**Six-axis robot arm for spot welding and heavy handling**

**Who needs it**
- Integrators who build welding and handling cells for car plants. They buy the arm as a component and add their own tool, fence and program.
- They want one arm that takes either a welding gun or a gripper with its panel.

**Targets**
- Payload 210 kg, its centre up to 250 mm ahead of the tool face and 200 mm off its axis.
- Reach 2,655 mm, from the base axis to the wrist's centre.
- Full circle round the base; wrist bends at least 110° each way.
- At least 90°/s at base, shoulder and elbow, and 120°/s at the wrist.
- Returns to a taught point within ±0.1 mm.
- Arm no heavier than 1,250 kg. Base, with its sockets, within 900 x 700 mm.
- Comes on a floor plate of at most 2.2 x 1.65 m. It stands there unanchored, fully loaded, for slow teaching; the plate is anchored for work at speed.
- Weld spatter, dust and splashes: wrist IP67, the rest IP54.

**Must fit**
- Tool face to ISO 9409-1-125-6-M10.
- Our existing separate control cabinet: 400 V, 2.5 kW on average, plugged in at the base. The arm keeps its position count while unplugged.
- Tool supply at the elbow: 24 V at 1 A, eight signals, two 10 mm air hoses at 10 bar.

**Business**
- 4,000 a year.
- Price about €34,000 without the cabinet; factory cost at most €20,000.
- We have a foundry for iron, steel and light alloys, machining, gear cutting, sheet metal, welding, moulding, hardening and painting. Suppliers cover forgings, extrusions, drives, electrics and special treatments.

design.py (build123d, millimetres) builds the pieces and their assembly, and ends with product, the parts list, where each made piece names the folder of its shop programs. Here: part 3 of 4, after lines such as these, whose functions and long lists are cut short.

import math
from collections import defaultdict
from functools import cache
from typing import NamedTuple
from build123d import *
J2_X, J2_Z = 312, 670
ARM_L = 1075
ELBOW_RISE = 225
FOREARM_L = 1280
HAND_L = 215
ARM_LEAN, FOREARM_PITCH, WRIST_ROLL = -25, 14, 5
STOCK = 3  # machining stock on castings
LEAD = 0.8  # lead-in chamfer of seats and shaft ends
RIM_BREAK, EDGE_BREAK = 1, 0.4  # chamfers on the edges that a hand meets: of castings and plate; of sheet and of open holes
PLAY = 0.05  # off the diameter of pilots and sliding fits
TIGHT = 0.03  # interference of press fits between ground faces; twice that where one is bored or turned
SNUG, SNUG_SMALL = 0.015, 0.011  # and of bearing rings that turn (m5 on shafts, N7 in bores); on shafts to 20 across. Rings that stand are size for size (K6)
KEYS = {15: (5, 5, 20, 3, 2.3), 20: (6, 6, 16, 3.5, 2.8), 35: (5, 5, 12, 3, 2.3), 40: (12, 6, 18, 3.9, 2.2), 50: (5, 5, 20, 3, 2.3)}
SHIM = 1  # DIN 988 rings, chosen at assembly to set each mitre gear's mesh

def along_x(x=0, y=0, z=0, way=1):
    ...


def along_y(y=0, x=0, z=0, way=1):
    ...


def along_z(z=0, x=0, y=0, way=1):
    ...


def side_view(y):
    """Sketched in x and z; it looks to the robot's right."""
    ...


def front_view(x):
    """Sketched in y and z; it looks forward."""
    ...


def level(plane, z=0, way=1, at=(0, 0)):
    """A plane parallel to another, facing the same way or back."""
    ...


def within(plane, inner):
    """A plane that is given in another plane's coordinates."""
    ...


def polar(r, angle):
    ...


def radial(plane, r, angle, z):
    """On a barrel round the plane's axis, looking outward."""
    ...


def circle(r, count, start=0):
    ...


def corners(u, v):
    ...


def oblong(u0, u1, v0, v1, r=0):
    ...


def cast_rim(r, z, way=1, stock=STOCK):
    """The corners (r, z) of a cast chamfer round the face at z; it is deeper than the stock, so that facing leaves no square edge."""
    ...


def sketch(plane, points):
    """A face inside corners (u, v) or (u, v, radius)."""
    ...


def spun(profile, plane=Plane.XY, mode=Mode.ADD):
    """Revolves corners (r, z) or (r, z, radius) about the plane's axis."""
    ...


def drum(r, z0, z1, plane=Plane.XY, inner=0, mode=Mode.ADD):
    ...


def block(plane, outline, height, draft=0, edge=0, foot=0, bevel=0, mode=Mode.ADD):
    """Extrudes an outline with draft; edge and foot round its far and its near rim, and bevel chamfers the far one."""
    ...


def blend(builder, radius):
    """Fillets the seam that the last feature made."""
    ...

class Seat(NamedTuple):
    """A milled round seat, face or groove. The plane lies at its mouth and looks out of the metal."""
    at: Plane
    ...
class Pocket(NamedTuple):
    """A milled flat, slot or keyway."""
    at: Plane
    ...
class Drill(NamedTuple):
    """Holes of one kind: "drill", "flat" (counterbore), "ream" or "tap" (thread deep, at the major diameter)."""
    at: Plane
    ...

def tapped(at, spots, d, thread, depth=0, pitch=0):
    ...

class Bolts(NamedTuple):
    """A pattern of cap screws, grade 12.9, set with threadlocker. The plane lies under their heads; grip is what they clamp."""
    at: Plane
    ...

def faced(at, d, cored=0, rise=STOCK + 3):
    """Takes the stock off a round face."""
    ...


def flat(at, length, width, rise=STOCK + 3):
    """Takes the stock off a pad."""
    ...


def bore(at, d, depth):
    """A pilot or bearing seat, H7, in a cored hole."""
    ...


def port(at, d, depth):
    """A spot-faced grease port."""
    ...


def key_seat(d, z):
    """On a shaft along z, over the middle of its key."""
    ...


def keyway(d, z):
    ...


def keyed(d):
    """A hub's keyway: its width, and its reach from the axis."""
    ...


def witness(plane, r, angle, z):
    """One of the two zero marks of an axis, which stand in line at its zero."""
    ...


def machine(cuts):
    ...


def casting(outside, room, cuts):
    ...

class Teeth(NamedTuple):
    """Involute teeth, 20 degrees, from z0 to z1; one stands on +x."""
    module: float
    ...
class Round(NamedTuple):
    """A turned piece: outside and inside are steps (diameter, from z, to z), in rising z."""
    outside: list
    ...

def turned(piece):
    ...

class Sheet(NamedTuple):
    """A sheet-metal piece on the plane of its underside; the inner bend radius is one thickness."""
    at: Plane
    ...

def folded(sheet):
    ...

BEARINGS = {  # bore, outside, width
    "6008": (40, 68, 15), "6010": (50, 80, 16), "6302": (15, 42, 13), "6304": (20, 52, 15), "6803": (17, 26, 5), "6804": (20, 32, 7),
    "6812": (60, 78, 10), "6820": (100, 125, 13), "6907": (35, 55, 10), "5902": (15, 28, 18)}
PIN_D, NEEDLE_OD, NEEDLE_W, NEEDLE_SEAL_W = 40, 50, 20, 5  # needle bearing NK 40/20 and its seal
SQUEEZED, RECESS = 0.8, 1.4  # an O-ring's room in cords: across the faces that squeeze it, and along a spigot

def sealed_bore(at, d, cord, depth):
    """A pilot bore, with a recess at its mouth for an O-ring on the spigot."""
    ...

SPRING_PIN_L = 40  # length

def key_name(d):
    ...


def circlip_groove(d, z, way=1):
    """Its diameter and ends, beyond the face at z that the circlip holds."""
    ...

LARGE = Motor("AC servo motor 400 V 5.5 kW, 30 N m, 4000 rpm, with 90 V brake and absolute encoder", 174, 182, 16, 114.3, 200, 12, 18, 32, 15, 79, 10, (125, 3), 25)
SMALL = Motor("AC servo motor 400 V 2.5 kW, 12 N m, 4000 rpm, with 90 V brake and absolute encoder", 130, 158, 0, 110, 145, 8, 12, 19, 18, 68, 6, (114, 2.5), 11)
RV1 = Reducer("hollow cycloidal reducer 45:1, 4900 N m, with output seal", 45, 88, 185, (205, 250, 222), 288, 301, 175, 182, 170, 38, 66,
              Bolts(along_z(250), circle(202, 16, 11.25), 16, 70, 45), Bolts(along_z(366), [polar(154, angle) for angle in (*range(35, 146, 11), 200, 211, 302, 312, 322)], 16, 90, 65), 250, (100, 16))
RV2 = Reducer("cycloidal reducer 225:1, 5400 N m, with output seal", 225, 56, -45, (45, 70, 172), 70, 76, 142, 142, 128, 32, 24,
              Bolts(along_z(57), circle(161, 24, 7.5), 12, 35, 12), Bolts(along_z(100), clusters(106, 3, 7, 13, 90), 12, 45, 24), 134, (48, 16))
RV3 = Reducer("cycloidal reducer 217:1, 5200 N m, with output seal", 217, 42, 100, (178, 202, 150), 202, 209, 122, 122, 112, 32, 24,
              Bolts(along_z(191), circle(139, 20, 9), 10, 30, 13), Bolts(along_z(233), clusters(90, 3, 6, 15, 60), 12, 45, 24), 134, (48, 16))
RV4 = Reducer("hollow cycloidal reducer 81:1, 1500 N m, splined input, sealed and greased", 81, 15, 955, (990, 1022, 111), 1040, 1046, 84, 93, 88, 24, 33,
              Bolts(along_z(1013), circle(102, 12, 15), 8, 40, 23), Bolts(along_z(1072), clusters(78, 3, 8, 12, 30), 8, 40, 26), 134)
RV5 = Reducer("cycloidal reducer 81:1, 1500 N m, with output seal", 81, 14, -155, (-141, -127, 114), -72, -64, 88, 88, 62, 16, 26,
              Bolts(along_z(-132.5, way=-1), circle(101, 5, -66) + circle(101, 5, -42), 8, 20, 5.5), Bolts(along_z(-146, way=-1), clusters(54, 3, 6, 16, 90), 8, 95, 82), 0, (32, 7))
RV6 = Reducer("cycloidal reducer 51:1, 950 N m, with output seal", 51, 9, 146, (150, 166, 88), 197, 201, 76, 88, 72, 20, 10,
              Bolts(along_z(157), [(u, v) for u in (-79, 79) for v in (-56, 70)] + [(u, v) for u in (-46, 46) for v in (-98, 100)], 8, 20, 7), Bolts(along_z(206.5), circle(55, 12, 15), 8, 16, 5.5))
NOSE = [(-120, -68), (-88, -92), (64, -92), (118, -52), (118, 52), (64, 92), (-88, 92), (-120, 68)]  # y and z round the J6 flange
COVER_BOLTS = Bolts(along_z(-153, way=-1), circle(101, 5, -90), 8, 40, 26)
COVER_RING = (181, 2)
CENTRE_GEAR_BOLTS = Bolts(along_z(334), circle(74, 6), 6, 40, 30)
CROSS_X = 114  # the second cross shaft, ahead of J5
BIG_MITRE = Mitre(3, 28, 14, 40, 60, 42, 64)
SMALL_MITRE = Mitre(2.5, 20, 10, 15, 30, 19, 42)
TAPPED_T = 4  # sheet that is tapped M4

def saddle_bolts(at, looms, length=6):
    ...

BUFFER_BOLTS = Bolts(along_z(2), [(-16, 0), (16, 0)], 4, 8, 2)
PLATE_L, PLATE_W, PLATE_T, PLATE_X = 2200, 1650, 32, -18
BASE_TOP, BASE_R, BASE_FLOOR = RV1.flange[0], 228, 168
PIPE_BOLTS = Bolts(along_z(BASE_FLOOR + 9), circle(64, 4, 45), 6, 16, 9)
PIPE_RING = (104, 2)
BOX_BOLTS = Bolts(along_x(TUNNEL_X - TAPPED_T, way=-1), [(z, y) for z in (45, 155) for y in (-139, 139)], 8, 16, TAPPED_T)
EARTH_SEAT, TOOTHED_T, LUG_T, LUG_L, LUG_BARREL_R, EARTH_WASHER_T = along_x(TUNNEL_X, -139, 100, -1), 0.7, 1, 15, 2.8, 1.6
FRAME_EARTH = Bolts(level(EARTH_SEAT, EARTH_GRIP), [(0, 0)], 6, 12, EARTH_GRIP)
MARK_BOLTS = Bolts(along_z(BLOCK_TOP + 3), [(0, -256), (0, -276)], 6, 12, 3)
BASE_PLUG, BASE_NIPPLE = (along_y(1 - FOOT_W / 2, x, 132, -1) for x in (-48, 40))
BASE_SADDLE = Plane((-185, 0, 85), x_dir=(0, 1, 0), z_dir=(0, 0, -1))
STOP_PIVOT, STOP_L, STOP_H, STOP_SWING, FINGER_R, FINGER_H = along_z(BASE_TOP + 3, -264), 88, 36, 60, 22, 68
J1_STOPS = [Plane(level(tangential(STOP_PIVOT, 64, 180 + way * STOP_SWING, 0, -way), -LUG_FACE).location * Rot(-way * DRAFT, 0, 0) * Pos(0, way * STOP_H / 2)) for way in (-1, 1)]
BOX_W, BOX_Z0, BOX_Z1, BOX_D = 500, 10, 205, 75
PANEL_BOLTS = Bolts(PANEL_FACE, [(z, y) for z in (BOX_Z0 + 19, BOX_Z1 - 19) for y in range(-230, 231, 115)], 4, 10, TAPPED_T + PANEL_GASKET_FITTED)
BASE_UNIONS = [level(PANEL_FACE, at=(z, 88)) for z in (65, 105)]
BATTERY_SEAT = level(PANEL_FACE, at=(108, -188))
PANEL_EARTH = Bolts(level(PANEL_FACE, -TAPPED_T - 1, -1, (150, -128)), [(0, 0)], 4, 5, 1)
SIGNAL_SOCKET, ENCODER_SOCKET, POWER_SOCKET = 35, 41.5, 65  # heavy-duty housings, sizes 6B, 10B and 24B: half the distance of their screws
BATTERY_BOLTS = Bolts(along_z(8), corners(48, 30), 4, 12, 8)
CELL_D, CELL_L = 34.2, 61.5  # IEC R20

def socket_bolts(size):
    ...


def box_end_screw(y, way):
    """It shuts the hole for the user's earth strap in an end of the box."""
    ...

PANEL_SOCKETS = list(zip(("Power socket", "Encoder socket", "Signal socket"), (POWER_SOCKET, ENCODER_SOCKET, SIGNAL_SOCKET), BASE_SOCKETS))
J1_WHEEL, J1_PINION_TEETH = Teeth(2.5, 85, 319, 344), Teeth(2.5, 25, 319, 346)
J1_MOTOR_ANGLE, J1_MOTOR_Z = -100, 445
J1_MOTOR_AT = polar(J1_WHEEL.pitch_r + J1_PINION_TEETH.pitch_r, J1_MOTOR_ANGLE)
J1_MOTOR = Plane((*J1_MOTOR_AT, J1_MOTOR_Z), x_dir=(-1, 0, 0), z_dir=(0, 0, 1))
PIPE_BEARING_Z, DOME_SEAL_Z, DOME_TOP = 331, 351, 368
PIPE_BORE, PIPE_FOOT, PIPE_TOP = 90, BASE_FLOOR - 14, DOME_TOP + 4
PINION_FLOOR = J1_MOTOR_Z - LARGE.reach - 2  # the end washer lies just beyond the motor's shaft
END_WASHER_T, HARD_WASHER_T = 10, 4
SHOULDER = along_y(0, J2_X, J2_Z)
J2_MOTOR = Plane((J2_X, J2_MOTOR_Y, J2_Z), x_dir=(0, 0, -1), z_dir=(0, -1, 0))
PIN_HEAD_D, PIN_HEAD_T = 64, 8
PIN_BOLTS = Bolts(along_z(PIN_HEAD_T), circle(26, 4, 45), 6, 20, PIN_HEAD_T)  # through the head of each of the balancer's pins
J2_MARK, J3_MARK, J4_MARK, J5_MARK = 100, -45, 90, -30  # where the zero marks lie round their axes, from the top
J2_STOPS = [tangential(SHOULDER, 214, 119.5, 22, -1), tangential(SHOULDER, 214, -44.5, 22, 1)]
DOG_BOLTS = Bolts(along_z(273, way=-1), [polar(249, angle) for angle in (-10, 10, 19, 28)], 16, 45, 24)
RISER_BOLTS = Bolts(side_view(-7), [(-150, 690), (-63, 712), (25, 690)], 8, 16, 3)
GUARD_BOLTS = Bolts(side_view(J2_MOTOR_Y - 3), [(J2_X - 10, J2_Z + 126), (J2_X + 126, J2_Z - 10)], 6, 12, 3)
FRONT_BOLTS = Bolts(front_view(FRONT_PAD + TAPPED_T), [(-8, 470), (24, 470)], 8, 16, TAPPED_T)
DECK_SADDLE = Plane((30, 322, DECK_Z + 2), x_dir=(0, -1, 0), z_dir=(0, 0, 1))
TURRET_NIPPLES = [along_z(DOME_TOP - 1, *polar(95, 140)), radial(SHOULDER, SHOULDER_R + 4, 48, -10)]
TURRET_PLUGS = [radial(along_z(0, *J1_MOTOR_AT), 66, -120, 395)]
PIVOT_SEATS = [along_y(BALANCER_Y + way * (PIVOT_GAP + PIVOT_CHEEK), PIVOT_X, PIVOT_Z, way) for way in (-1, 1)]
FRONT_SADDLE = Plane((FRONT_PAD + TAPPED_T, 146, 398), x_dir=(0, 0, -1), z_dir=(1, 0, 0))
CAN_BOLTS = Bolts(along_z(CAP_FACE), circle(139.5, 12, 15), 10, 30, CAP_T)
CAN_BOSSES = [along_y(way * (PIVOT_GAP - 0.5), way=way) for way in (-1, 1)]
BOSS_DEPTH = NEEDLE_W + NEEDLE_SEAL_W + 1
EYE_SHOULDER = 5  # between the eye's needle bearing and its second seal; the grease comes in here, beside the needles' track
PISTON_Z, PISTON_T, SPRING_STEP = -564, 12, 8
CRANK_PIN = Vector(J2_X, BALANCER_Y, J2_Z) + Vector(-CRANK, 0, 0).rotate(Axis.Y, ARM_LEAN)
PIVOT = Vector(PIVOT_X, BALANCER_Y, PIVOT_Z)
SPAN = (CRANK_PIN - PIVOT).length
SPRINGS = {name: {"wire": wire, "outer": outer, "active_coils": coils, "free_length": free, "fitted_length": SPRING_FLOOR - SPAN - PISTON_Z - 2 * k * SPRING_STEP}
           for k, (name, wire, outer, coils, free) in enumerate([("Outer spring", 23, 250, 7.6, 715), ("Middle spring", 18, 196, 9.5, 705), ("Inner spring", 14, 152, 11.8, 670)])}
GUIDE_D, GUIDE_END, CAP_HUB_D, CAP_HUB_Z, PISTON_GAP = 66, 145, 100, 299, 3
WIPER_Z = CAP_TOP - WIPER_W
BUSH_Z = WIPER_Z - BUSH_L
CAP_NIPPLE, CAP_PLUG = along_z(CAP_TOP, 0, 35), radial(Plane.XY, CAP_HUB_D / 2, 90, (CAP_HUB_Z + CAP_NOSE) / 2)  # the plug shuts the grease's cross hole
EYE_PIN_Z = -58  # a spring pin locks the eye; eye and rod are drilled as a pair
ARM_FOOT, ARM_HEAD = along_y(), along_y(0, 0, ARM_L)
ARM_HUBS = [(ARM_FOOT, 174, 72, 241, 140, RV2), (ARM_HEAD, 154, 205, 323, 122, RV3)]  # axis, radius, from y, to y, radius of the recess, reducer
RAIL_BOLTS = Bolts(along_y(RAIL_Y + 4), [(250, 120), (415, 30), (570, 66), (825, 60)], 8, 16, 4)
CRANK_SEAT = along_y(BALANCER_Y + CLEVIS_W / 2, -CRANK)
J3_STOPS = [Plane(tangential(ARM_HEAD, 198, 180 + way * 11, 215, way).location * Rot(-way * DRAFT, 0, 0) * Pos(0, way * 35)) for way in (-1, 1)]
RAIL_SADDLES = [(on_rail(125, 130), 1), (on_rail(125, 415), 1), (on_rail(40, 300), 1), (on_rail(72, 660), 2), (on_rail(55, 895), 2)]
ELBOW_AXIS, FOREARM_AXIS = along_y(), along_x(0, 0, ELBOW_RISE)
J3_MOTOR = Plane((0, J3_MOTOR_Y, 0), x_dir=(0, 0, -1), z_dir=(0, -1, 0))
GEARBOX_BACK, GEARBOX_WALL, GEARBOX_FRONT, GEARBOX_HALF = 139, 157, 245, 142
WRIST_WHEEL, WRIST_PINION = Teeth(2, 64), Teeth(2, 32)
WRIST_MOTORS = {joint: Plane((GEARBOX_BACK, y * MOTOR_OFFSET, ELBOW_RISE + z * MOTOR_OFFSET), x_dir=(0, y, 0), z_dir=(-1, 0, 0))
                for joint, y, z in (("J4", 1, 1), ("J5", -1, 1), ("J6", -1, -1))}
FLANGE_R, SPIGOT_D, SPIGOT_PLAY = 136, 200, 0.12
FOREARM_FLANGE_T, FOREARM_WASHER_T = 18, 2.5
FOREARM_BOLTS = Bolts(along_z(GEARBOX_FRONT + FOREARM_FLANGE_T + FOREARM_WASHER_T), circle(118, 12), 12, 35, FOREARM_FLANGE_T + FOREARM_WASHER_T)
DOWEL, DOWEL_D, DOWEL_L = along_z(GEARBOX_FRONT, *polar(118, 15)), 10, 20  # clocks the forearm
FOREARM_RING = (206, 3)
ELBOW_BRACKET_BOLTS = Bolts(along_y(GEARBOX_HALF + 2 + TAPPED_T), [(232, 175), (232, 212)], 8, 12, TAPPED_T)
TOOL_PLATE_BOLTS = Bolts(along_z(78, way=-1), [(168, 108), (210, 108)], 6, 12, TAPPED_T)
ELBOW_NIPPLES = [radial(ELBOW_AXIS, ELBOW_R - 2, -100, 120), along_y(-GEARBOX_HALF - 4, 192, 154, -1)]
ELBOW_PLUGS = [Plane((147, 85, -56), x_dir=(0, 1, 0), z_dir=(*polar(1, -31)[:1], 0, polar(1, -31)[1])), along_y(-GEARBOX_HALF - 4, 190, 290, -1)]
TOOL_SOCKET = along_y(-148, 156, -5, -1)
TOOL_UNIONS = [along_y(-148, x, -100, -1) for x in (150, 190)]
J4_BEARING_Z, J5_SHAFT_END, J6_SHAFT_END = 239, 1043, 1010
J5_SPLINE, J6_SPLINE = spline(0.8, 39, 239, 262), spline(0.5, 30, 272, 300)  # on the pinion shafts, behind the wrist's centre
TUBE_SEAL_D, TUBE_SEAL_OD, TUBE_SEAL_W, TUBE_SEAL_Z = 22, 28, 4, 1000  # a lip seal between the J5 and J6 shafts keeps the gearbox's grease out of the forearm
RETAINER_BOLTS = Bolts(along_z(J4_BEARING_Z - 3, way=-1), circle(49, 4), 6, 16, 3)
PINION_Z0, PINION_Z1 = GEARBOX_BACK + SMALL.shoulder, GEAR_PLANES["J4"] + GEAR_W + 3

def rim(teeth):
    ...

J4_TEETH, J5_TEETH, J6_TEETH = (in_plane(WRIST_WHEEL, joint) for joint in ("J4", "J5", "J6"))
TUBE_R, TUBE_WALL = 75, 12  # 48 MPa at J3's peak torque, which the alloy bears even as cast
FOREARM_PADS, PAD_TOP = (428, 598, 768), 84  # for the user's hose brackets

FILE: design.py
@cache
def forearm_outside():
    end, r = RV4.flange[0] + STOCK, RV4.flange[2]
    with BuildPart() as forearm:
        spun([(0, J4_BEARING_Z - STOCK), (SPIGOT_D / 2 + STOCK, J4_BEARING_Z - STOCK), (SPIGOT_D / 2 + STOCK, GEARBOX_FRONT - STOCK, 3), (FLANGE_R - 8, GEARBOX_FRONT - STOCK), (FLANGE_R - 6, GEARBOX_FRONT + 1), (FLANGE_R, GEARBOX_FRONT + 1, RIM_BREAK),
              *cast_rim(FLANGE_R, GEARBOX_FRONT + FOREARM_FLANGE_T, stock=2), (92, 267, 22), (TUBE_R + 3, 335, 200), (TUBE_R, 560), (TUBE_R, 918, 60), (r, 958, 14), *cast_rim(r, RV4.flange[0]), (0, end)])
        for z in FOREARM_PADS:
            block(along_x(50, 0, z), oblong(-16, 16, -42, 42, 14), PAD_TOP - 50, draft=4, edge=3)
            blend(forearm, 10)
    return forearm.part


@cache
def forearm_room():
    r, wall = RV4.body_r, J4_BEARING_Z + 24
    with BuildPart() as room:
        spun([(0, 195), (37, 195), (37, wall), (74, wall + 2, 10), (TUBE_R - TUBE_WALL - 3, 335, 100), (TUBE_R - TUBE_WALL, 922, 40), (r - STOCK, 948), (r - STOCK, 1040), (0, 1040)])
    return room.part


FOREARM_COLLAR = Seat(along_z(GEARBOX_FRONT + FOREARM_FLANGE_T + 8), 2 * FLANGE_R + 4, 8, island=210)  # turned, under the screws' washers
FOREARM_CUTS = [
    faced(along_z(J4_BEARING_Z, way=-1), SPIGOT_D + 12, 70), Seat(along_z(J4_BEARING_Z, way=-1), 2 * FLANGE_R - 11, GEARBOX_FRONT - J4_BEARING_Z, island=SPIGOT_D - SPIGOT_PLAY), bore(along_z(J4_BEARING_Z, way=-1), 80 - SNUG, 16),
    faced(RV4.seat, 2 * RV4.flange[2] + 6, 2 * RV4.body_r - 10), bore(RV4.seat, 2 * RV4.body_r, 38), RV4.case_bolts.tapped(),
    FOREARM_BOLTS.clear_from_behind(), RETAINER_BOLTS.tapped(), Drill(level(DOWEL, way=-1), [(0, 0)], DOWEL_D, DOWEL_L / 2 + 1, "ream"),
    witness(Plane.XY, RV4.flange[2], J4_MARK, RV4.flange[0] - 8),
    *[tapped(along_x(PAD_TOP, 0, z), [(0, -26), (0, 26)], 8, 12).broken() for z in FOREARM_PADS]]


def make_forearm():
    return casting(forearm_outside(), forearm_room(), [FOREARM_COLLAR, *FOREARM_CUTS])


# ---------------------------------------------------------------- wrist body, about the wrist's centre
NECK_AXIS, NECK_BACK, PITCH_AXIS = along_x(), along_x(way=-1), along_y()
J4_PLANE = along_x(-FOREARM_L)
WRIST_BACK, WRIST_FLANGE_R, NECK_R = RV4.out - 4 - FOREARM_L, 99, 56
HUB_R, HUB_LEFT, HUB_BORE = 63, 70, 92
CARTRIDGE_SEAT, CARTRIDGE_END = 217, 225  # behind the centre
CARTRIDGE_BOLTS = Bolts(along_z(CARTRIDGE_END), circle(54, 4), 5, 16, 8)
NECK_PAD_L, NECK_PAD_W, NECK_PAD_T = 44, 26, 3
NECK_PADS = [along_z(way * (NECK_R - 2), -125, 0, way) for way in (-1, 1)]


@cache
def wrist_outside():
    with BuildPart() as body:
        spun([(0, WRIST_BACK), (WRIST_FLANGE_R, WRIST_BACK, RIM_BREAK), (WRIST_FLANGE_R, -218, 3), (92, -216, 3), *cast_rim(91, -208), (69, -205, 2), (67, -198, 3), (NECK_R, -196, 8), (NECK_R, 0), (0, 0)], NECK_AXIS)
        drum(HUB_R, RV5.out - STOCK, HUB_LEFT + STOCK, PITCH_AXIS)
        blend(body, 6)
        for angle in range(J4_MARK, 360, 120):  # lugs between the rows of screws
            block(radial(NECK_AXIS, 80, angle, -217), oblong(-8, 8, -14, 14, 3), 17.5, edge=2)
    return body.part


@cache
def wrist_room():
    r = HUB_BORE / 2
    with BuildPart() as room:
        spun([(0, -280), (r - STOCK, -280), (r - STOCK, -178), (r - 0.5, -172), (r - 0.5, 0), (0, 0)], NECK_AXIS)
        spun([(0, -90), (r - STOCK, -90), (r - STOCK, -54), (r + 1, -48), (r + 1, -40), (r + 5, -34), (r + 5, 46, 4), (36, 46), (36, 95), (0, 95)], PITCH_AXIS)
    return room.part


WRIST_COLLAR = Seat(level(RV4.carrier_bolts.on(J4_PLANE).at, 8), 2 * WRIST_FLANGE_R + 4, 8, island=139)  # turned, under the screws' heads
NECK_CUTS = [
    Seat(level(NECK_BACK, -WRIST_BACK), 2 * RV4.carrier_r, 4, 80, LEAD),
    Seat(level(NECK_BACK, -WRIST_BACK - 4), 126, -WRIST_BACK - 4 - CARTRIDGE_SEAT, 80), bore(level(NECK_BACK, CARTRIDGE_SEAT), HUB_BORE, 46), CARTRIDGE_BOLTS.on(NECK_BACK).tapped(),
    RV4.carrier_bolts.on(J4_PLANE).clear_from_behind(), witness(NECK_AXIS, WRIST_FLANGE_R, J4_MARK, WRIST_BACK + 9), witness(PITCH_AXIS, HUB_R, J5_MARK, HUB_LEFT - 6)]
HUB_CUTS = [
    faced(level(PITCH_AXIS, RV5.out, -1), 2 * HUB_R + 6, 80), bore(level(PITCH_AXIS, RV5.out, -1), HUB_BORE, 16), RV5.carrier_bolts.on(PITCH_AXIS).tapped(),
    faced(level(PITCH_AXIS, HUB_LEFT), 2 * HUB_R + 6, 66), bore(level(PITCH_AXIS, HUB_LEFT), 78, 20),
    *[Pocket(level(at, 3), NECK_PAD_L + 4, 52, 3, 6) for at in NECK_PADS]]


def make_wrist_body():
    return casting(wrist_outside(), wrist_room(), [WRIST_COLLAR, *NECK_CUTS, *HUB_CUTS])


NECK_PAD = Sheet(Plane.XY, NECK_PAD_T, oblong(-NECK_PAD_L / 2, NECK_PAD_L / 2, -NECK_PAD_W / 2, NECK_PAD_W / 2, 3))


def make_neck_pad():
    return folded(NECK_PAD)


# The pinion shafts run back from the wrist's centre to the sockets of the drive shafts
_, NECK_OD, NECK_W = BEARINGS["6008"]
NECK_SPAN = (BIG_MITRE.back + NECK_W, CARTRIDGE_END - NECK_W)  # between the J5 pinion shaft's bearings
INNER_SPAN = (BIG_MITRE.web + BEARINGS["5902"][2], J5_SPLINE.z1 - BEARINGS["6803"][2])  # and between the J6 pinion shaft's
J5_NECK, J6_NECK = (29, CARTRIDGE_END + 1, J5_SPLINE.z0), (13.6, J5_SPLINE.z1 + 1, J6_SPLINE.z0)
CARTRIDGE = Round([(80, BIG_MITRE.back, CARTRIDGE_SEAT - 38), (HUB_BORE - PLAY, CARTRIDGE_SEAT - 38, CARTRIDGE_SEAT), (122, CARTRIDGE_SEAT, CARTRIDGE_END)],
                  [(NECK_OD, BIG_MITRE.back, NECK_SPAN[0]), (62, *NECK_SPAN), (NECK_OD, NECK_SPAN[1], CARTRIDGE_END)], [CARTRIDGE_BOLTS.clear()])
J5_PINION_SHAFT = Round([(BIG_MITRE.bore + SNUG, BIG_MITRE.web, NECK_SPAN[0]), (46, *NECK_SPAN), (BIG_MITRE.bore + SNUG, NECK_SPAN[1], J5_NECK[1]), (2 * J5_SPLINE.tip_r, J5_NECK[1], J5_SPLINE.z1)],
                        [(28 - SNUG_SMALL, BIG_MITRE.web, INNER_SPAN[0]), (22, *INNER_SPAN), (26 - SNUG_SMALL, INNER_SPAN[1], J5_SPLINE.z1)], [keyway(BIG_MITRE.bore, BIG_MITRE.key)], J5_SPLINE, neck=J5_NECK)
J6_PINION_SHAFT = Round([(15 + SNUG_SMALL, SMALL_MITRE.web, INNER_SPAN[0]), (19, *INNER_SPAN), (17 + SNUG_SMALL, INNER_SPAN[1], J6_NECK[1]), (2 * J6_SPLINE.tip_r, J6_NECK[1], J6_SPLINE.z1)], (),
                        [keyway(15, SMALL_MITRE.key)], J6_SPLINE, neck=J6_NECK)


def make_bearing_cartridge():
    return turned(CARTRIDGE)


def make_j5_pinion_shaft():
    return turned(J5_PINION_SHAFT)


def make_j6_pinion_shaft():
    return turned(J6_PINION_SHAFT)


# ---------------------------------------------------------------- swinging housing, about the wrist's centre
J5_RANGE = 125
CHEEK_R, FORK_RIGHT, FORK_LEFT, GEAR_FLOOR, CHEEK_LEFT = 112, -66, 72, 84, 118
CROSS_AXIS, IDLER_AXIS = along_y(0, CROSS_X), along_y(0, CROSS_X / 2)

TRUNNION_D, TRUNNION_TOP, IDLER_BOSS = 62, 91, 95
_, CROSS_OD, CROSS_W = BEARINGS["6302"]
TRUNNION_RING = (TRUNNION_D, 2)
TRUNNION_BOLTS = Bolts(along_z(TRUNNION_TOP), circle(37, 6), 5, 12, TRUNNION_TOP - GEAR_FLOOR)
KEEPER_BOLTS = Bolts(along_z(GEAR_FLOOR + 1.2), [polar(26.5, angle) for angle in (-30, -150)], 5, 8, 1.2)  # their washers hold the second cross shaft's bearings
GASKET_T, GASKET_FITTED, GEAR_COVER_T = 1, 0.85, 4
GEAR_ROOM = [(-46, -50, 45), (78, -40, 40), (141, -20, 24), (141, 20, 24), (78, 40, 40), (-46, 50, 45)]
GEAR_COVER_Y = CHEEK_LEFT + GASKET_FITTED + GEAR_COVER_T
GEAR_COVER_BOLTS = Bolts(along_y(GEAR_COVER_Y), [(0, -62), *[(way * z, x) for way in (-1, 1) for z, x in ((54, -30), (56, 28), (48, 84), (32, 136))]], 5, 12, GASKET_FITTED + GEAR_COVER_T)
HAND_NIPPLE, HAND_PLUG = along_y(-119, 126, 28, -1), along_y(-119, 124, -28, -1)


@cache
def hand_outside():
    front = RV6.flange[0] + STOCK
    with BuildPart() as housing:
        spun([(0, RV5.flange[1] - STOCK), *cast_rim(CHEEK_R, RV5.flange[1], -1), (CHEEK_R, -100, 20), (98, FORK_RIGHT, 6), (0, FORK_RIGHT)], PITCH_AXIS)
        nose = lambda x, height, width: sketch(front_view(x), [(y * width, z * height, 10) for y, z in NOSE])
        loft([nose(40, 0.74, 0.97), nose(128, 1, 1), nose(RV6.flange[0] - RIM_BREAK, 1, 1), nose(front, 0.96, 0.97)], ruled=True)
        blend(housing, 6)
        block(side_view(FORK_LEFT), [(-76, -88, 73), (front - 1, -50, 5), (front - 1, 50, 5), (-76, 88, 73)], FORK_LEFT - CHEEK_LEFT - STOCK, foot=2, bevel=STOCK + RIM_BREAK)
    return housing.part


@cache
def hand_room():
    with BuildPart() as room:
        drum(HUB_R + 3, FORK_RIGHT - 1, FORK_LEFT, PITCH_AXIS)
        for way in (-1, 1):  # scoops, in which the neck lies at the ends of its travel
            x, z = polar(1, way * (180 - J5_RANGE))
            drum(NECK_R + 3.5, 0, 220, Plane((0, 0, 0), x_dir=(0, 1, 0), z_dir=(x, 0, z)))
        block(side_view(NECK_R + 3), [(0, 0), polar(200, 180 - J5_RANGE), (-50, 160), (-50, -160), polar(200, J5_RANGE - 180)], 2 * NECK_R + 6)
        r = RV5.nose_r
        spun([(0, -150), (r - STOCK, -150), (r - STOCK, -110), (r + 2, -105), (r + 2, FORK_RIGHT + 2), (0, FORK_RIGHT + 2)], PITCH_AXIS)
        # The gears' rooms
        block(side_view(39), [(CROSS_X - 28.5, -28.5, 28), (175, -28.5), (175, 28.5), (CROSS_X - 28.5, 28.5, 28)], 69)
        block(side_view(-44), oblong(r + 11, 134, -40, 40, 12), 58, edge=8, foot=8)  # a pocket for grease, walled off from the J5 reducer's room
        drum(14, -50, -20, CROSS_AXIS)
        drum(TRUNNION_D / 2 - STOCK, 60, 100, PITCH_AXIS)
        drum(CROSS_OD / 2 - STOCK, 30, 100, CROSS_AXIS)
        block(side_view(140), GEAR_ROOM, 140 - GEAR_FLOOR - STOCK)
        block(level(IDLER_AXIS, GEAR_FLOOR), oblong(-17, 17, -13, 13, 12), IDLER_BOSS + STOCK - GEAR_FLOOR, mode=Mode.SUBTRACT)
    return room.part


HAND_CUTS = [
    faced(within(PITCH_AXIS, RV5.seat), 2 * CHEEK_R + 6, 2 * RV5.nose_r - 10), bore(within(PITCH_AXIS, RV5.seat), 2 * RV5.nose_r, 22), RV5.case_bolts.on(PITCH_AXIS).tapped(), COVER_BOLTS.on(PITCH_AXIS).tapped(),
    *port(HAND_NIPPLE, 10, 26), *port(HAND_PLUG, 12, 26), witness(PITCH_AXIS, 77, J5_MARK, FORK_LEFT + 7),
    flat(level(along_y(CHEEK_LEFT), at=(0, 38)), 180, 250), GEAR_COVER_BOLTS.tapped(),
    faced(level(IDLER_AXIS, IDLER_BOSS), 40), Drill(level(IDLER_AXIS, IDLER_BOSS), [(0, 0)], 16, 17, "ream"),
    faced(level(PITCH_AXIS, GEAR_FLOOR), 86, 50), *sealed_bore(level(PITCH_AXIS, GEAR_FLOOR), *TRUNNION_RING, 13), TRUNNION_BOLTS.on(PITCH_AXIS).tapped(),
    bore(level(CROSS_AXIS, GEAR_FLOOR + STOCK), CROSS_OD, GEAR_FLOOR + STOCK - SMALL_MITRE.back),
    *[faced(level(CROSS_AXIS, GEAR_FLOOR, at=spot), 17) for spot in KEEPER_BOLTS.spots], KEEPER_BOLTS.on(CROSS_AXIS).tapped(),
    flat(front_view(RV6.flange[0]), 256, 200), Seat(within(NECK_AXIS, RV6.seat), 2 * RV6.body_r, 4.5, 50, LEAD), RV6.case_bolts.on(NECK_AXIS).tapped()]


def make_swinging_housing():
    return casting(hand_outside(), hand_room(), HAND_CUTS)


# The J6 drive crosses the left cheek on three spur gears
CHEEK_TEETH, IDLER_TEETH = Teeth(2, 22, 99, 114), Teeth(2, 35, 99, 114)
CROSS_BEARINGS, CROSS_END, IDLER_BEARING = (SMALL_MITRE.back, GEAR_FLOOR - CROSS_W), CHEEK_TEETH.z1 + 3, IDLER_TEETH.z0
BETWEEN, CHEEK_KEY = (CROSS_BEARINGS[0] + CROSS_W, CROSS_BEARINGS[1]), 102
TRUNNION = Round([(60 + SNUG, SMALL_MITRE.back, FORK_LEFT), (TRUNNION_D - PLAY, FORK_LEFT, GEAR_FLOOR), (84, GEAR_FLOOR, TRUNNION_TOP)],
                 [(CROSS_OD, SMALL_MITRE.back, BETWEEN[0]), (36, *BETWEEN), (CROSS_OD, BETWEEN[1], TRUNNION_TOP)], [TRUNNION_BOLTS.clear()])
CROSS_SHAFT = Round([(15 + SNUG_SMALL, SMALL_MITRE.web, BETWEEN[0]), (20, *BETWEEN), (15 + SNUG_SMALL, BETWEEN[1], CROSS_END)], (),
                    [keyway(15, SMALL_MITRE.key), keyway(15, CHEEK_KEY)], groove=circlip_groove(15, CHEEK_TEETH.z1))
CHEEK_GEAR = Round([(26, GEAR_FLOOR, CHEEK_TEETH.z0), rim(CHEEK_TEETH)], [(15 - SNUG, GEAR_FLOOR, CHEEK_TEETH.z1)], (), CHEEK_TEETH, keyed(15))
IDLER_GEAR = Round([(62, IDLER_BOSS + 2, IDLER_TEETH.z0), rim(IDLER_TEETH)], [(46, IDLER_BOSS + 2, IDLER_BEARING), (BEARINGS["6304"][1] - SNUG, IDLER_BEARING, IDLER_TEETH.z1)], (), IDLER_TEETH)
IDLER_STUD = Round([(16 + 2 * TIGHT, IDLER_BOSS - 16, IDLER_BOSS), (26, IDLER_BOSS, IDLER_BEARING), (20, IDLER_BEARING, CROSS_END)], groove=circlip_groove(20, IDLER_TEETH.z1))
GEAR_COVER = Sheet(side_view(GEAR_COVER_Y), GEAR_COVER_T, [(-73, -84, 70), (146, -48, 6), (146, 48, 6), (-73, 84, 70)], [GEAR_COVER_BOLTS.clear()])
COVER_GASKET = Sheet(side_view(CHEEK_LEFT + GASKET_T), GASKET_T, GEAR_COVER.outline, [GEAR_COVER_BOLTS.clear_from_behind()], windows=[GEAR_ROOM])


def make_trunnion():
    return turned(TRUNNION)


def make_cross_shaft():
    return turned(CROSS_SHAFT)


def make_cheek_gear():
    return turned(CHEEK_GEAR)


def make_idler_gear():
    return turned(IDLER_GEAR)


def make_idler_stud():
    return turned(IDLER_STUD)


def make_gear_cover():
    return folded(GEAR_COVER)


def make_cover_gasket():
    return folded(COVER_GASKET)


COVER_TOP = -174
COVER_PLUG = along_z(COVER_TOP + 2, way=-1)


@cache
def cover_outside():
    rim_z = RV5.flange[0] + STOCK
    with BuildPart() as cover:
        spun([(0, COVER_TOP), (88, COVER_TOP, 12), (CHEEK_R - 0.8, -158, 8), (CHEEK_R, rim_z), (89.8, rim_z), (89, -156, 4), (79, COVER_TOP + 12, 6), (0, COVER_TOP + 12)])
    return cover.part


COVER_RIM = Seat(along_z(RV5.flange[0] + 6), 2 * CHEEK_R + 4, 6, island=170)
COVER_CUTS = [COVER_BOLTS.sunk(20), COVER_BOLTS.clear(12), *port(COVER_PLUG, 12, 17)]


def make_wrist_cover():
    with BuildPart() as cover:
        add(cover_outside())
        machine([COVER_RIM, *COVER_CUTS])
    return cover.part


# ISO 9409-1-125-6-M10: six M10 and two 10 H7 dowel holes on a 125 circle, round an 80 H7 pilot
TOOL_FLANGE = Round([(160, RV6.out - 2, HAND_L)], [(2 * RV6.carrier_r, RV6.out - 2, RV6.out), (80, RV6.out, HAND_L)], [
    RV6.carrier_bolts.sunk(8.5).broken(), RV6.carrier_bolts.clear(), tapped(along_z(HAND_L), circle(62.5, 6, 30), 10, 17).broken(), Drill(along_z(HAND_L), circle(62.5, 2), 10, 15, "ream").broken(),
    witness(Plane.XY, 80, 0, RV6.out + 5)])


def make_tool_flange():
    return turned(TOOL_FLANGE)


# ---------------------------------------------------------------- the links' frames in the product
BASE = Pos(0, 0, PLATE_T) * Rot(0, 0, -90)
ARM = BASE * Pos(J2_X, 0, J2_Z) * Rot(0, ARM_LEAN, 0)
ELBOW = ARM * Pos(0, 0, ARM_L) * Rot(0, -ARM_LEAN - FOREARM_PITCH, 0)
FOREARM = ELBOW * FOREARM_AXIS.location
WRIST = ELBOW * Pos(FOREARM_L, 0, ELBOW_RISE) * Rot(WRIST_ROLL, 0, 0)
CAN = BASE * Plane(PIVOT, x_dir=Vector(0, 1, 0).cross(CRANK_PIN - PIVOT), z_dir=CRANK_PIN - PIVOT).location
ROD = CAN * Pos(0, 0, SPAN)
NECK, PITCH_FRAME, CROSS, IDLER, NOSE_FRAME = (WRIST * plane.location for plane in (NECK_BACK, PITCH_AXIS, CROSS_AXIS, IDLER_AXIS, NECK_AXIS))

# ---------------------------------------------------------------- copies, in the order of assembly
PLACES, BODIES, JOINS = defaultdict(list), defaultdict(list), []
UP, DOWN, AHEAD, BEHIND, LEFT, RIGHT = (0, 0, 1), (0, 0, -1), (1, 0, 0), (-1, 0, 0), (0, 1, 0), (0, -1, 0)
OVER = Rot(180, 0, 0)


def point(frame, *at):
    return [round(v, 3) for v in (frame * Pos(*at)).position]


def way(frame, direction=UP):
    return [round(v, 6) for v in ((frame * Pos(*direction)).position - frame.position).normalized()]


def up(frame, z):
    return frame * Pos(0, 0, z)


def copy_of(piece, body, place, pressed=None):
    PLACES[piece].append(place)
    name = f"{piece}-{len(PLACES[piece])}"
    BODIES[body].append(name)
    if pressed:
        JOINS.append([name, pressed, "press"])
    return name


def step(names, frame, direction=UP, travel=60):
    return {"put": names, "from": way(frame, direction), "travel": travel}


def led(name, frame, *moves):
    return {"put": [name], "path": [[math.hypot(*move) * v for v in way(frame, move)] for move in moves]}


def put(piece, body, place, direction=UP, travel=60, pressed=None):
    return step([copy_of(piece, body, place, pressed)], place, direction, travel)


def group(name, steps, frame, direction, travel):
    return [{"group": name, "steps": [{"put": steps[0]["put"]}, *steps[1:]]}, step(["@" + name], frame, direction, travel)]


def screws(bolts, body, frame, travel=0):
    head = frame * bolts.at.location
    return step([copy_of(f"Screw M{bolts.d}x{bolts.length}", body, head * Pos(*spot)) for spot in bolts.spots], head, UP, travel or bolts.length + 2)


def washers(piece, bolts, thickness, body, frame):
    seat = up(frame * bolts.at.location, -thickness)
    return step([copy_of(piece, body, seat * Pos(*spot)) for spot in bolts.spots], seat, UP, 45)


def quarters(bolts):
    spots, each = sorted(bolts.spots, key=lambda spot: math.atan2(*spot)), math.ceil(len(bolts.spots) / 4)
    return [bolts._replace(spots=spots[k:k + each]) for k in range(0, len(spots), each)]


def screws_round(bolts, body, frame, travel=0):
    """Screws that stand round a link go in a few at a time."""
    return [screws(few, body, frame, travel) for few in quarters(bolts)]


def o_ring(size, body, face):
    """It lies on a face, or on the floor of a groove there, under the piece that follows."""
    return put("O-ring {}x{}".format(*size), body, up(face, size[1] * SQUEEZED / 2), UP, 20)


def spigot_ring(size, body, face):
    """It lies in the recess at a bore's mouth."""
    return put("O-ring {}x{}".format(*size), body, up(face, -size[1] * RECESS / 2), UP, 20)


def bearing(number, place, direction, inner, outer, travel=40):
    """inner and outer: each ring's body, and the copy that it is pressed on or into."""
    return step([copy_of(f"Bearing {number} {side} ring", body, place, seat) for side, (body, seat) in (("inner", inner), ("outer", outer))], place, direction, travel)


def needles(body, floor, housing):
    """A needle bearing between its seat's floor and a seal, whose lip points outward: it lets old grease out and no dirt in."""
    return [put("Needle bearing", body, floor, UP, 45, housing), put("Lip seal 40x50", body, up(floor, NEEDLE_W), UP, 20, housing)]


def key(body, frame, d, z, ahead=0):
    """With ahead, it is brought over its keyway from that far toward the tool."""
    piece, place = key_name(d), frame * level(key_seat(d, z), -KEYS[d][3]).location
    path = [[5 * v for v in way(place)], [ahead * v for v in way(WRIST, AHEAD)]]
    return {"put": [copy_of(piece, body, place)], "path": path} if ahead else put(piece, body, place, UP, 6)


def shim(g, body, frame):
    return put(f"Shim {g.bore}", body, up(frame, g.back - SHIM), DOWN, 30)


def mitre(g, body, frame, shaft, ahead=0):
    return [shim(g, body, frame), key(body, frame, g.bore, g.key, ahead), put("Large mitre gear" if g is BIG_MITRE else "Small mitre gear", body, frame, DOWN, 30, shaft)]


def circlip(d, body, face, shaft):
    """It is sprung over the shaft's end, and lies against the face."""
    name = copy_of(f"Circlip {d}", body, face)
    JOINS.append([name, shaft, "snap"])
    return step([name], face, UP, 12)


def reducer(joint, rv, case, carrier, drive, direction=UP, travel=150):
    """case, carrier and drive: the body and the frame of each part."""
    names = [copy_of(f"{joint} reducer {part}", *where) for part, where in (("case", case), ("carrier", carrier), ("input", drive))]
    return step(names + [copy_of(f"{joint} reducer main bearing", case[0], up(case[1], z)) for z in rv.rows], case[1], direction, travel)


MOTORS = {}


def motor(joint, m, body, place, shaft=None, pinion=None):
    """A motor goes on with its pinion, which a screw and a washer hold on the keyed shaft."""
    size, rotor, shaft = "Large" if m is LARGE else "Small", f"{joint} rotor", shaft or place
    names = [copy_of(f"{size} motor {part}", body, place) for part in ("housing", "stator", "brake", "encoder", "cap")] + [copy_of(f"{size} motor rotor", rotor, shaft)]
    MOTORS[joint] = {"size": m, "place": place, "body": body, "housing": names[0], "stator": names[1], "cap": names[4], "rotor": names[5]}
    steps = [step(names, place, UP, 160)]
    if pinion:
        piece, frame, end = pinion
        (washer, t, length), tip = ("End washer", END_WASHER_T, 35) if m is LARGE else ("Washer M8", HARD_WASHER_T, 30), up(shaft, -end) * OVER
        steps += [step([copy_of(piece, rotor, frame)], place, DOWN, 80), put(washer, rotor, tip), screws(Bolts(along_z(t), [(0, 0)], m.bolt, length, 0), rotor, tip, 80)]
        steps = group(f"{joint} motor", steps, place, UP, 160)
    return [o_ring(m.o_ring, body, place), *steps, screws(m.bolts, body, place)]


def meshing(first, teeth, second, others):
    """The second gear's frame, turned so that a gap faces the first one's tooth."""
    def toward(a, b):
        seen = (a.inverse() * up(b, 10)).position
        return math.degrees(math.atan2(seen.Y, seen.X))
    return second * Rot(0, 0, toward(second, first) + (toward(first, second) * teeth + 180) / others)


def fittings(body, frame, nipples, plugs):
    return [put(piece, body, frame * at.location, UP, 20) for piece, ports in (("Grease nipple", nipples), ("Grease plug", plugs)) for at in ports]


def unions(body, frame, seats):
    return [s for at in seats for s in (put("Air union", body, frame * at.location), put("Union nut", body, frame * level(at, -TAPPED_T, -1).location, UP, 25))]


def screwed(piece, body, frame, bolts, at=Plane.XY, travel=30):
    """A piece that comes the way its screws do."""
    place = frame * at.location
    return [put(piece, body, place, tuple(bolts.at.z_dir), travel), screws(bolts, body, place)]


def buffer(body, frame, at):
    """The screws clamp the steel plate that the rubber is bonded to."""
    place = frame * at.location
    plate, pad = put("Buffer plate", body, place, UP, 30), put("Buffer pad", body, place, UP, 30)
    JOINS.append([*pad["put"], *plate["put"], "glue"])
    return [plate, pad, screws(BUFFER_BOLTS, body, place, 16)]


def clamp(body, frame, at, looms, length=6, travel=0):
    return [put("Single saddle" if looms == 1 else "Double saddle", body, frame * at.location, UP, 35), *screws_round(saddle_bolts(at, looms, length), body, frame, travel)]


CENTRE = BASE * Rot(0, 0, J1_MOTOR_ANGLE)
J1_PINION_FRAME = meshing(CENTRE, J1_WHEEL.count, BASE * Pos(*J1_MOTOR_AT), J1_PINION_TEETH.count)
J2_FRAME, J3_FRAME = BASE * SHOULDER.location, ELBOW * ELBOW_AXIS.location
J2_OUT, J3_OUT, J4_OUT = ARM * ARM_FOOT.location, ARM * ARM_HEAD.location, WRIST * J4_PLANE.location
WRIST_ROTORS = {joint: meshing(FOREARM, WRIST_WHEEL.count, ELBOW * seat.location * OVER, WRIST_PINION.count) * OVER for joint, seat in WRIST_MOTORS.items()}
WRIST_PINIONS = {"J4": ("End pinion", up(WRIST_ROTORS["J4"], GEARBOX_BACK - PINION_Z0 - PINION_Z1)),
                 "J5": ("Middle pinion", up(WRIST_ROTORS["J5"], GEARBOX_BACK) * OVER), "J6": ("End pinion", up(WRIST_ROTORS["J6"], GEARBOX_BACK) * OVER)}
PINION_SHAFTS = NECK * Rot(0, 0, WRIST_ROLL)
J5_INPUT = meshing(PINION_SHAFTS, BIG_MITRE.count, PITCH_FRAME * OVER, BIG_MITRE.count)
FIRST_CROSS = meshing(PINION_SHAFTS, SMALL_MITRE.count, PITCH_FRAME, SMALL_MITRE.count)
IDLER_TURNED = meshing(FIRST_CROSS, CHEEK_TEETH.count, IDLER, IDLER_TEETH.count)
SECOND_CROSS = meshing(IDLER_TURNED, IDLER_TEETH.count, CROSS, CHEEK_TEETH.count)
J6_INPUT = meshing(SECOND_CROSS, SMALL_MITRE.count, up(NOSE_FRAME, CROSS_X), SMALL_MITRE.count)

ORDER = [
    # Base and J1
    {"put": [copy_of("Base", "base", BASE)]},
    spigot_ring(PIPE_RING, "base", up(BASE, BASE_FLOOR)), *screwed("Cable pipe", "base", BASE, PIPE_BOLTS, travel=60),
    *[s for at in J1_STOPS for s in buffer("base", BASE, at)],
    put("Stop lever", "stop lever", BASE * STOP_PIVOT.location), put("Stop pin", "base", BASE * STOP_PIVOT.location, UP, 120, "Base-1"),
    o_ring(RV1.case_ring, "base", BASE * RV1.seat.location),
    reducer("J1", RV1, ("base", BASE), ("turret", BASE), ("J1 input", CENTRE), UP, 200), screws(RV1.case_bolts, "base", BASE),
    *screwed("Centre gear", "J1 input", CENTRE, CENTRE_GEAR_BOLTS, travel=80),
    bearing("6820", up(BASE, PIPE_BEARING_Z), UP, ("base", "Cable pipe-1"), ("J1 input", "Centre gear-1"), 50),
    o_ring((RV1.carrier_ring, 3), "turret", up(BASE, RV1.out - 3 * SQUEEZED)),
    *group("turret", [put("Turret", "turret", BASE), *screwed("Turret dog", "turret", BASE, DOG_BOLTS), put("Lip seal 100x120", "turret", up(BASE, DOME_SEAL_Z + 12) * OVER, UP, 110, "Turret-1")], BASE, UP, 130),
    *screws_round(RV1.carrier_bolts, "turret", BASE),
    led(copy_of("Edge bush", "base", up(BASE, PIPE_TOP), "Cable pipe-1"), BASE, (0, 0, 32), (0, 480, 0)), put("Edge bush", "base", up(BASE, PIPE_FOOT) * OVER, UP, 180, "Cable pipe-1"),
    *fittings("base", BASE, [BASE_NIPPLE], [BASE_PLUG]), *screwed("Zero mark", "base", BASE, MARK_BOLTS, travel=2),
    *screwed("Riser bracket", "turret", BASE, RISER_BOLTS), *screwed("Motor guard", "turret", BASE, GUARD_BOLTS), *screwed("Front bracket", "turret", BASE, FRONT_BOLTS),
    *[s for at in J2_STOPS for s in buffer("turret", BASE, at)],
    # J2 and the lower arm
    o_ring(RV2.case_ring, "turret", J2_FRAME * RV2.seat.location),
    reducer("J2", RV2, ("turret", J2_FRAME), ("arm", J2_OUT), ("J2 rotor", J2_FRAME * Rot(0, 0, 180))), screws(RV2.case_bolts, "turret", J2_FRAME),
    o_ring((RV2.carrier_ring, 3), "arm", up(J2_OUT, RV2.out - 3 * SQUEEZED)),
    put("Lower arm", "arm", ARM, LEFT, 80), screws(RV2.carrier_bolts, "arm", J2_OUT),
    *[s for at in J3_STOPS for s in buffer("arm", ARM, at)],
    *screwed("Cable rail", "arm", ARM, RAIL_BOLTS),
    *motor("J2", LARGE, "turret", BASE * J2_MOTOR.location),
    *fittings("turret", BASE, TURRET_NIPPLES, TURRET_PLUGS),
    # Balancer: a press closes it against the springs, and its threads are locked with adhesive. It is pinned in with the arm
    # upright and a 3 mm fork under the eye; the order has springs and arm as they stand at the end
    *group("balancer", [
        put("Balancer cap", "can", CAN), *[put("Rod bush", "can", up(CAN, z), side, 50, "Balancer cap-1") for z, side in ((BUSH_Z, UP), (GUIDE_END, DOWN))],
        put("Rod wiper", "can", up(CAN, WIPER_Z), UP, 20, "Balancer cap-1"), *fittings("can", CAN, [CAP_NIPPLE], [CAP_PLUG]),
        put("Balancer rod", "rod", ROD, DOWN, 300), *[put(name, "can", up(ROD, PISTON_Z + k * SPRING_STEP), DOWN, 520) for k, name in enumerate(SPRINGS)],
        put("Piston", "rod", ROD, DOWN, 70), put("Lock nut M33", "rod", up(ROD, PISTON_Z - PISTON_T) * OVER, UP, 25),
        put("Rod eye", "rod", ROD, UP, 40), put("Spring pin", "rod", ROD * along_y(SPRING_PIN_L / 2, 0, EYE_PIN_Z).location, UP, 50, "Rod eye-1"),
        put("Balancer can", "can", CAN, DOWN, 470), screws(CAN_BOLTS, "can", CAN),
        *needles("rod", ROD * along_y(-NEEDLE_W / 2).location, "Rod eye-1"),
        put("Lip seal 40x50", "rod", ROD * along_y(-NEEDLE_W / 2 - EYE_SHOULDER - NEEDLE_SEAL_W).location, DOWN, 20, "Rod eye-1"),
        *[s for boss in CAN_BOSSES for s in needles("can", up(CAN * boss.location, -BOSS_DEPTH), "Balancer can-1")]], CAN, DOWN, 620),
    *[s for seat in PIVOT_SEATS for s in (put("Pivot pin", "turret", BASE * seat.location, UP, 80, "Turret-1"), screws(PIN_BOLTS, "turret", BASE * seat.location))],
    put("Crank pin", "arm", ARM * CRANK_SEAT.location, UP, 110, "Lower arm-1"), screws(PIN_BOLTS, "arm", ARM * CRANK_SEAT.location),
    *fittings("turret", BASE, [level(seat, PIN_HEAD_T) for seat in PIVOT_SEATS], []), *fittings("arm", ARM, [level(CRANK_SEAT, PIN_HEAD_T)], []),
    *[put("Grease plug", "arm", ARM * within(axis, rv.carrier_bolts.at).location, UP, 160) for axis, *_, rv in ARM_HUBS],
    *motor("J1", LARGE, "turret", BASE * J1_MOTOR.location, up(J1_PINION_FRAME, J1_MOTOR_Z), ("J1 pinion", J1_PINION_FRAME, J1_MOTOR_Z - PINION_FLOOR)),
    # J3 and the elbow
    *group("elbow", [
        put("Elbow casing", "elbow", ELBOW), o_ring(RV3.case_ring, "elbow", J3_FRAME * RV3.seat.location),
        reducer("J3", RV3, ("elbow", J3_FRAME), ("arm", J3_OUT), ("J3 rotor", J3_FRAME * Rot(0, 0, 180))), screws(RV3.case_bolts, "elbow", J3_FRAME),
        o_ring((RV3.carrier_ring, 3), "arm", up(J3_OUT, RV3.out - 3 * SQUEEZED))], ELBOW, RIGHT, 60),
    screws(RV3.carrier_bolts, "arm", J3_OUT),
    *motor("J3", LARGE, "elbow", ELBOW * J3_MOTOR.location),
    # The J6 shaft is pressed into its seat in plain sight, with retaining compound on both rings; the forearm, with the two tubes and the J4 reducer, slides over it
    *group("J6 shaft", [
        put("J6 shaft", "J6 shaft", FOREARM), key("J6 shaft", FOREARM, 20, 165.5), put("J6 gear", "J6 shaft", FOREARM, DOWN, 30, "J6 shaft-1"),
        bearing("6804", up(FOREARM, GEARBOX_WALL - 7), DOWN, ("J6 shaft", "J6 shaft-1"), ("elbow", "Elbow casing-1"))], FOREARM, UP, 110),
    put("Dowel pin", "elbow", up(FOREARM * DOWEL.location, -DOWEL_L / 2), UP, 20, "Elbow casing-1"),
    o_ring(FOREARM_RING, "elbow", up(FOREARM, GEARBOX_FRONT - 3 * SQUEEZED)),
    *group("forearm", [
        put("Forearm", "elbow", FOREARM), bearing("6010", up(FOREARM, J4_BEARING_Z), DOWN, ("J4 shaft", "J4 shaft-1"), ("elbow", "Forearm-1")),
        *screwed("Bearing retainer", "elbow", FOREARM, RETAINER_BOLTS),
        put("J4 shaft", "J4 shaft", FOREARM, UP, 800), key("J4 shaft", FOREARM, 50, 224), put("J4 gear", "J4 shaft", FOREARM, DOWN, 40, "J4 shaft-1"),
        o_ring(RV4.case_ring, "elbow", FOREARM * RV4.seat.location),
        reducer("J4", RV4, ("elbow", FOREARM), ("wrist", J4_OUT), ("J4 shaft", FOREARM), UP, 50), screws(RV4.case_bolts, "elbow", FOREARM),
        bearing("6907", up(FOREARM, J4_TEETH.z0), DOWN, ("J5 shaft", "J5 shaft-1"), ("J4 shaft", "J4 gear-1")),
        put("J5 shaft", "J5 shaft", FOREARM, UP, 880), key("J5 shaft", FOREARM, 35, 189), put("J5 gear", "J5 shaft", FOREARM, DOWN, 30, "J5 shaft-1"),
        circlip(35, "J5 shaft", up(FOREARM, J5_TEETH.z0) * OVER, "J5 shaft-1")], FOREARM, UP, 850),
    *[washers("Washer M12", few, FOREARM_WASHER_T, "elbow", FOREARM) for few in quarters(FOREARM_BOLTS)], *screws_round(FOREARM_BOLTS, "elbow", FOREARM),
    put("Lip seal 22x28", "J5 shaft", up(FOREARM, TUBE_SEAL_Z + TUBE_SEAL_W) * OVER, DOWN, 80, "J5 shaft-1"),  # over a fitting sleeve, with its lip toward the gearbox
    *[s for joint, seat in WRIST_MOTORS.items() for s in motor(joint, SMALL, "elbow", ELBOW * seat.location, WRIST_ROTORS[joint], (*WRIST_PINIONS[joint], PINION_Z1 - GEARBOX_BACK))],
    *fittings("elbow", ELBOW, ELBOW_NIPPLES, ELBOW_PLUGS),
    # Wrist body, with the cartridge of pinion shafts
    o_ring((RV4.carrier_ring, 3), "wrist", up(J4_OUT, RV4.out - 3 * SQUEEZED)),
    *group("wrist body", [
        put("Bearing cartridge", "wrist", NECK), bearing("6008", up(NECK, BIG_MITRE.back), DOWN, ("J5 shaft", "J5 pinion shaft-1"), ("wrist", "Bearing cartridge-1")),
        put("J5 pinion shaft", "J5 shaft", PINION_SHAFTS, UP, 200), bearing("6008", up(NECK, NECK_SPAN[1]), UP, ("J5 shaft", "J5 pinion shaft-1"), ("wrist", "Bearing cartridge-1"), 60),
        *mitre(BIG_MITRE, "J5 shaft", PINION_SHAFTS, "J5 pinion shaft-1"),
        bearing("5902", up(NECK, BIG_MITRE.web), DOWN, ("J6 shaft", "J6 pinion shaft-1"), ("J5 shaft", "J5 pinion shaft-1")),
        put("J6 pinion shaft", "J6 shaft", PINION_SHAFTS, UP, 250), bearing("6803", up(NECK, INNER_SPAN[1]), UP, ("J6 shaft", "J6 pinion shaft-1"), ("J5 shaft", "J5 pinion shaft-1"), 50),
        *mitre(SMALL_MITRE, "J6 shaft", PINION_SHAFTS, "J6 pinion shaft-1", 30),
        put("Wrist body", "wrist", WRIST, AHEAD, 230), screws(CARTRIDGE_BOLTS, "wrist", NECK),
        bearing("6812", up(PITCH_FRAME, HUB_LEFT - 20), UP, ("hand", "Trunnion-1"), ("wrist", "Wrist body-1")),
        put("Lip seal 60x78", "wrist", up(PITCH_FRAME, HUB_LEFT) * OVER, DOWN, 20, "Wrist body-1"),
        *[put("Neck pad", "wrist", WRIST * at.location, UP, 10) for at in NECK_PADS]], WRIST, AHEAD, 90),
    *screws_round(RV4.carrier_bolts, "wrist", J4_OUT),
    # Swinging housing and J5. The carrier's face has no room for an O-ring, and takes a film of flange sealant
    put("Swinging housing", "hand", WRIST, AHEAD, 190),
    o_ring(RV5.case_ring, "hand", PITCH_FRAME * RV5.seat.location),
    *group("J5 reducer", [
        reducer("J5", RV5, ("hand", PITCH_FRAME), ("wrist", PITCH_FRAME), ("J5 input", J5_INPUT * OVER)),
        *mitre(BIG_MITRE, "J5 input", J5_INPUT, "J5 reducer input-1")], WRIST, RIGHT, 110),
    screws(RV5.carrier_bolts, "wrist", PITCH_FRAME), screws(RV5.case_bolts, "hand", PITCH_FRAME),

    o_ring(COVER_RING, "hand", up(PITCH_FRAME, RV5.flange[0] + COVER_RING[1] * SQUEEZED) * OVER),
    *screwed("Wrist cover", "hand", PITCH_FRAME, COVER_BOLTS),
    # The J6 drive in the left cheek, and J6
    spigot_ring(TRUNNION_RING, "hand", up(PITCH_FRAME, GEAR_FLOOR)),
    *group("trunnion", [
        put("Trunnion", "hand", PITCH_FRAME), bearing("6302", up(PITCH_FRAME, CROSS_BEARINGS[0]), DOWN, ("first cross shaft", "Cross shaft-1"), ("hand", "Trunnion-1")),
        put("Cross shaft", "first cross shaft", FIRST_CROSS, UP, 80), bearing("6302", up(PITCH_FRAME, CROSS_BEARINGS[1]), UP, ("first cross shaft", "Cross shaft-1"), ("hand", "Trunnion-1"), 50),
        *mitre(SMALL_MITRE, "first cross shaft", FIRST_CROSS, "Cross shaft-1"),
        key("first cross shaft", FIRST_CROSS, 15, CHEEK_KEY), put("Cheek gear", "first cross shaft", FIRST_CROSS, UP, 35, "Cross shaft-1"),
        circlip(15, "first cross shaft", up(FIRST_CROSS, CHEEK_TEETH.z1), "Cross shaft-1")], WRIST, LEFT, 110),
    screws(TRUNNION_BOLTS, "hand", PITCH_FRAME),
    # This mitre gear lies on a packing block, put in through the nose, while the press drives its shaft in from the left
    led(copy_of("Small mitre gear", "second cross shaft", SECOND_CROSS, "Cross shaft-2"), WRIST, (0, -10, 0), (80, 0, 0)),
    *group("second cross shaft", [
        put("Cross shaft", "second cross shaft", SECOND_CROSS),
        *[bearing("6302", up(CROSS, z), side, ("second cross shaft", "Cross shaft-2"), ("hand", "Swinging housing-1"), 50) for z, side in zip(CROSS_BEARINGS, (DOWN, UP))],
        shim(SMALL_MITRE, "second cross shaft", SECOND_CROSS), key("second cross shaft", SECOND_CROSS, 15, SMALL_MITRE.key), key("second cross shaft", SECOND_CROSS, 15, CHEEK_KEY)], WRIST, LEFT, 110),
    washers("Washer M5", KEEPER_BOLTS, KEEPER_BOLTS.grip, "hand", CROSS), screws(KEEPER_BOLTS, "hand", CROSS),
    put("Cheek gear", "second cross shaft", SECOND_CROSS, UP, 40, "Cross shaft-2"), circlip(15, "second cross shaft", up(SECOND_CROSS, CHEEK_TEETH.z1), "Cross shaft-2"),
    put("Idler stud", "hand", IDLER, UP, 50, "Swinging housing-1"),
    *group("idler", [put("Idler gear", "idler", IDLER_TURNED), bearing("6304", up(IDLER, IDLER_BEARING), UP, ("hand", "Idler stud-1"), ("idler", "Idler gear-1"))], IDLER, UP, 30),
    circlip(20, "hand", up(IDLER, IDLER_TEETH.z1), "Idler stud-1"),
    put("Cover gasket", "hand", WRIST, LEFT, 20), *screwed("Gear cover", "hand", WRIST, GEAR_COVER_BOLTS),
    o_ring(RV6.case_ring, "hand", NOSE_FRAME * RV6.seat.location),
    *group("J6 reducer", [
        reducer("J6", RV6, ("hand", NOSE_FRAME), ("flange", NOSE_FRAME), ("J6 input", up(J6_INPUT, -CROSS_X))),
        *mitre(SMALL_MITRE, "J6 input", J6_INPUT, "J6 reducer input-1")], WRIST, AHEAD, 40),
    screws(RV6.case_bolts, "hand", NOSE_FRAME), *screwed("Tool flange", "flange", NOSE_FRAME, RV6.carrier_bolts),
    *fittings("hand", WRIST, [HAND_NIPPLE], [HAND_PLUG, within(PITCH_AXIS, COVER_PLUG)]),
    # Brackets, sockets, clamps and cells
    *screwed("Elbow bracket", "elbow", ELBOW, ELBOW_BRACKET_BOLTS), *screwed("Tool plate", "elbow", ELBOW, TOOL_PLATE_BOLTS, travel=10),
    *screwed("Signal socket", "elbow", ELBOW, socket_bolts(SIGNAL_SOCKET), TOOL_SOCKET), *unions("elbow", ELBOW, TOOL_UNIONS),
    *group("box", [put("Connector box", "base", BASE), *[put("Box end", "base", BASE * Pos(0, y), side) for y, side in ((BOX_W / 2, LEFT), (TAPPED_T - BOX_W / 2, RIGHT))]], BASE, BEHIND, 30),
    screws(BOX_BOLTS, "base", BASE), *[screws(box_end_screw(side * BOX_W / 2, side), "base", BASE) for side in (-1, 1)],
    *[put(piece, "base", BASE * level(EARTH_SEAT, z).location, UP, 20) for piece, z in (("Toothed washer M6", 0), ("Earth lug", TOOTHED_T), ("Washer M6", TOOTHED_T + LUG_T))],
    screws(FRAME_EARTH, "base", BASE), put("Panel gasket", "base", BASE, BEHIND, 20),
    *group("panel", [
        put("Connector panel", "base", BASE), screws(PANEL_EARTH, "base", BASE), *unions("base", BASE, BASE_UNIONS),
        *[s for piece, size, at in PANEL_SOCKETS for s in screwed(piece, "base", BASE, socket_bolts(size), at)],
        put("Battery case", "base", BASE * BATTERY_SEAT.location, UP, 70),
        step([copy_of("D cell", "base", BASE * BATTERY_SEAT.location * Pos(*spot, 3 - CELL_L)) for spot in corners(18.5, 18.5)], BASE, BEHIND, 70),
        *screwed("Battery lid", "base", BASE, BATTERY_BOLTS, BATTERY_SEAT)], BASE, BEHIND, 90),
    screws(PANEL_BOLTS, "base", BASE),
    put("Base saddle", "base", BASE * BASE_SADDLE.location, UP, 35), *screws_round(saddle_bolts(BASE_SADDLE, 2, 8), "base", BASE),
    *clamp("turret", BASE, DECK_SADDLE, 1, 8), *clamp("turret", BASE, FRONT_SADDLE, 1),
    *[s for at, looms in RAIL_SADDLES for s in clamp("arm", ARM, at, looms)],
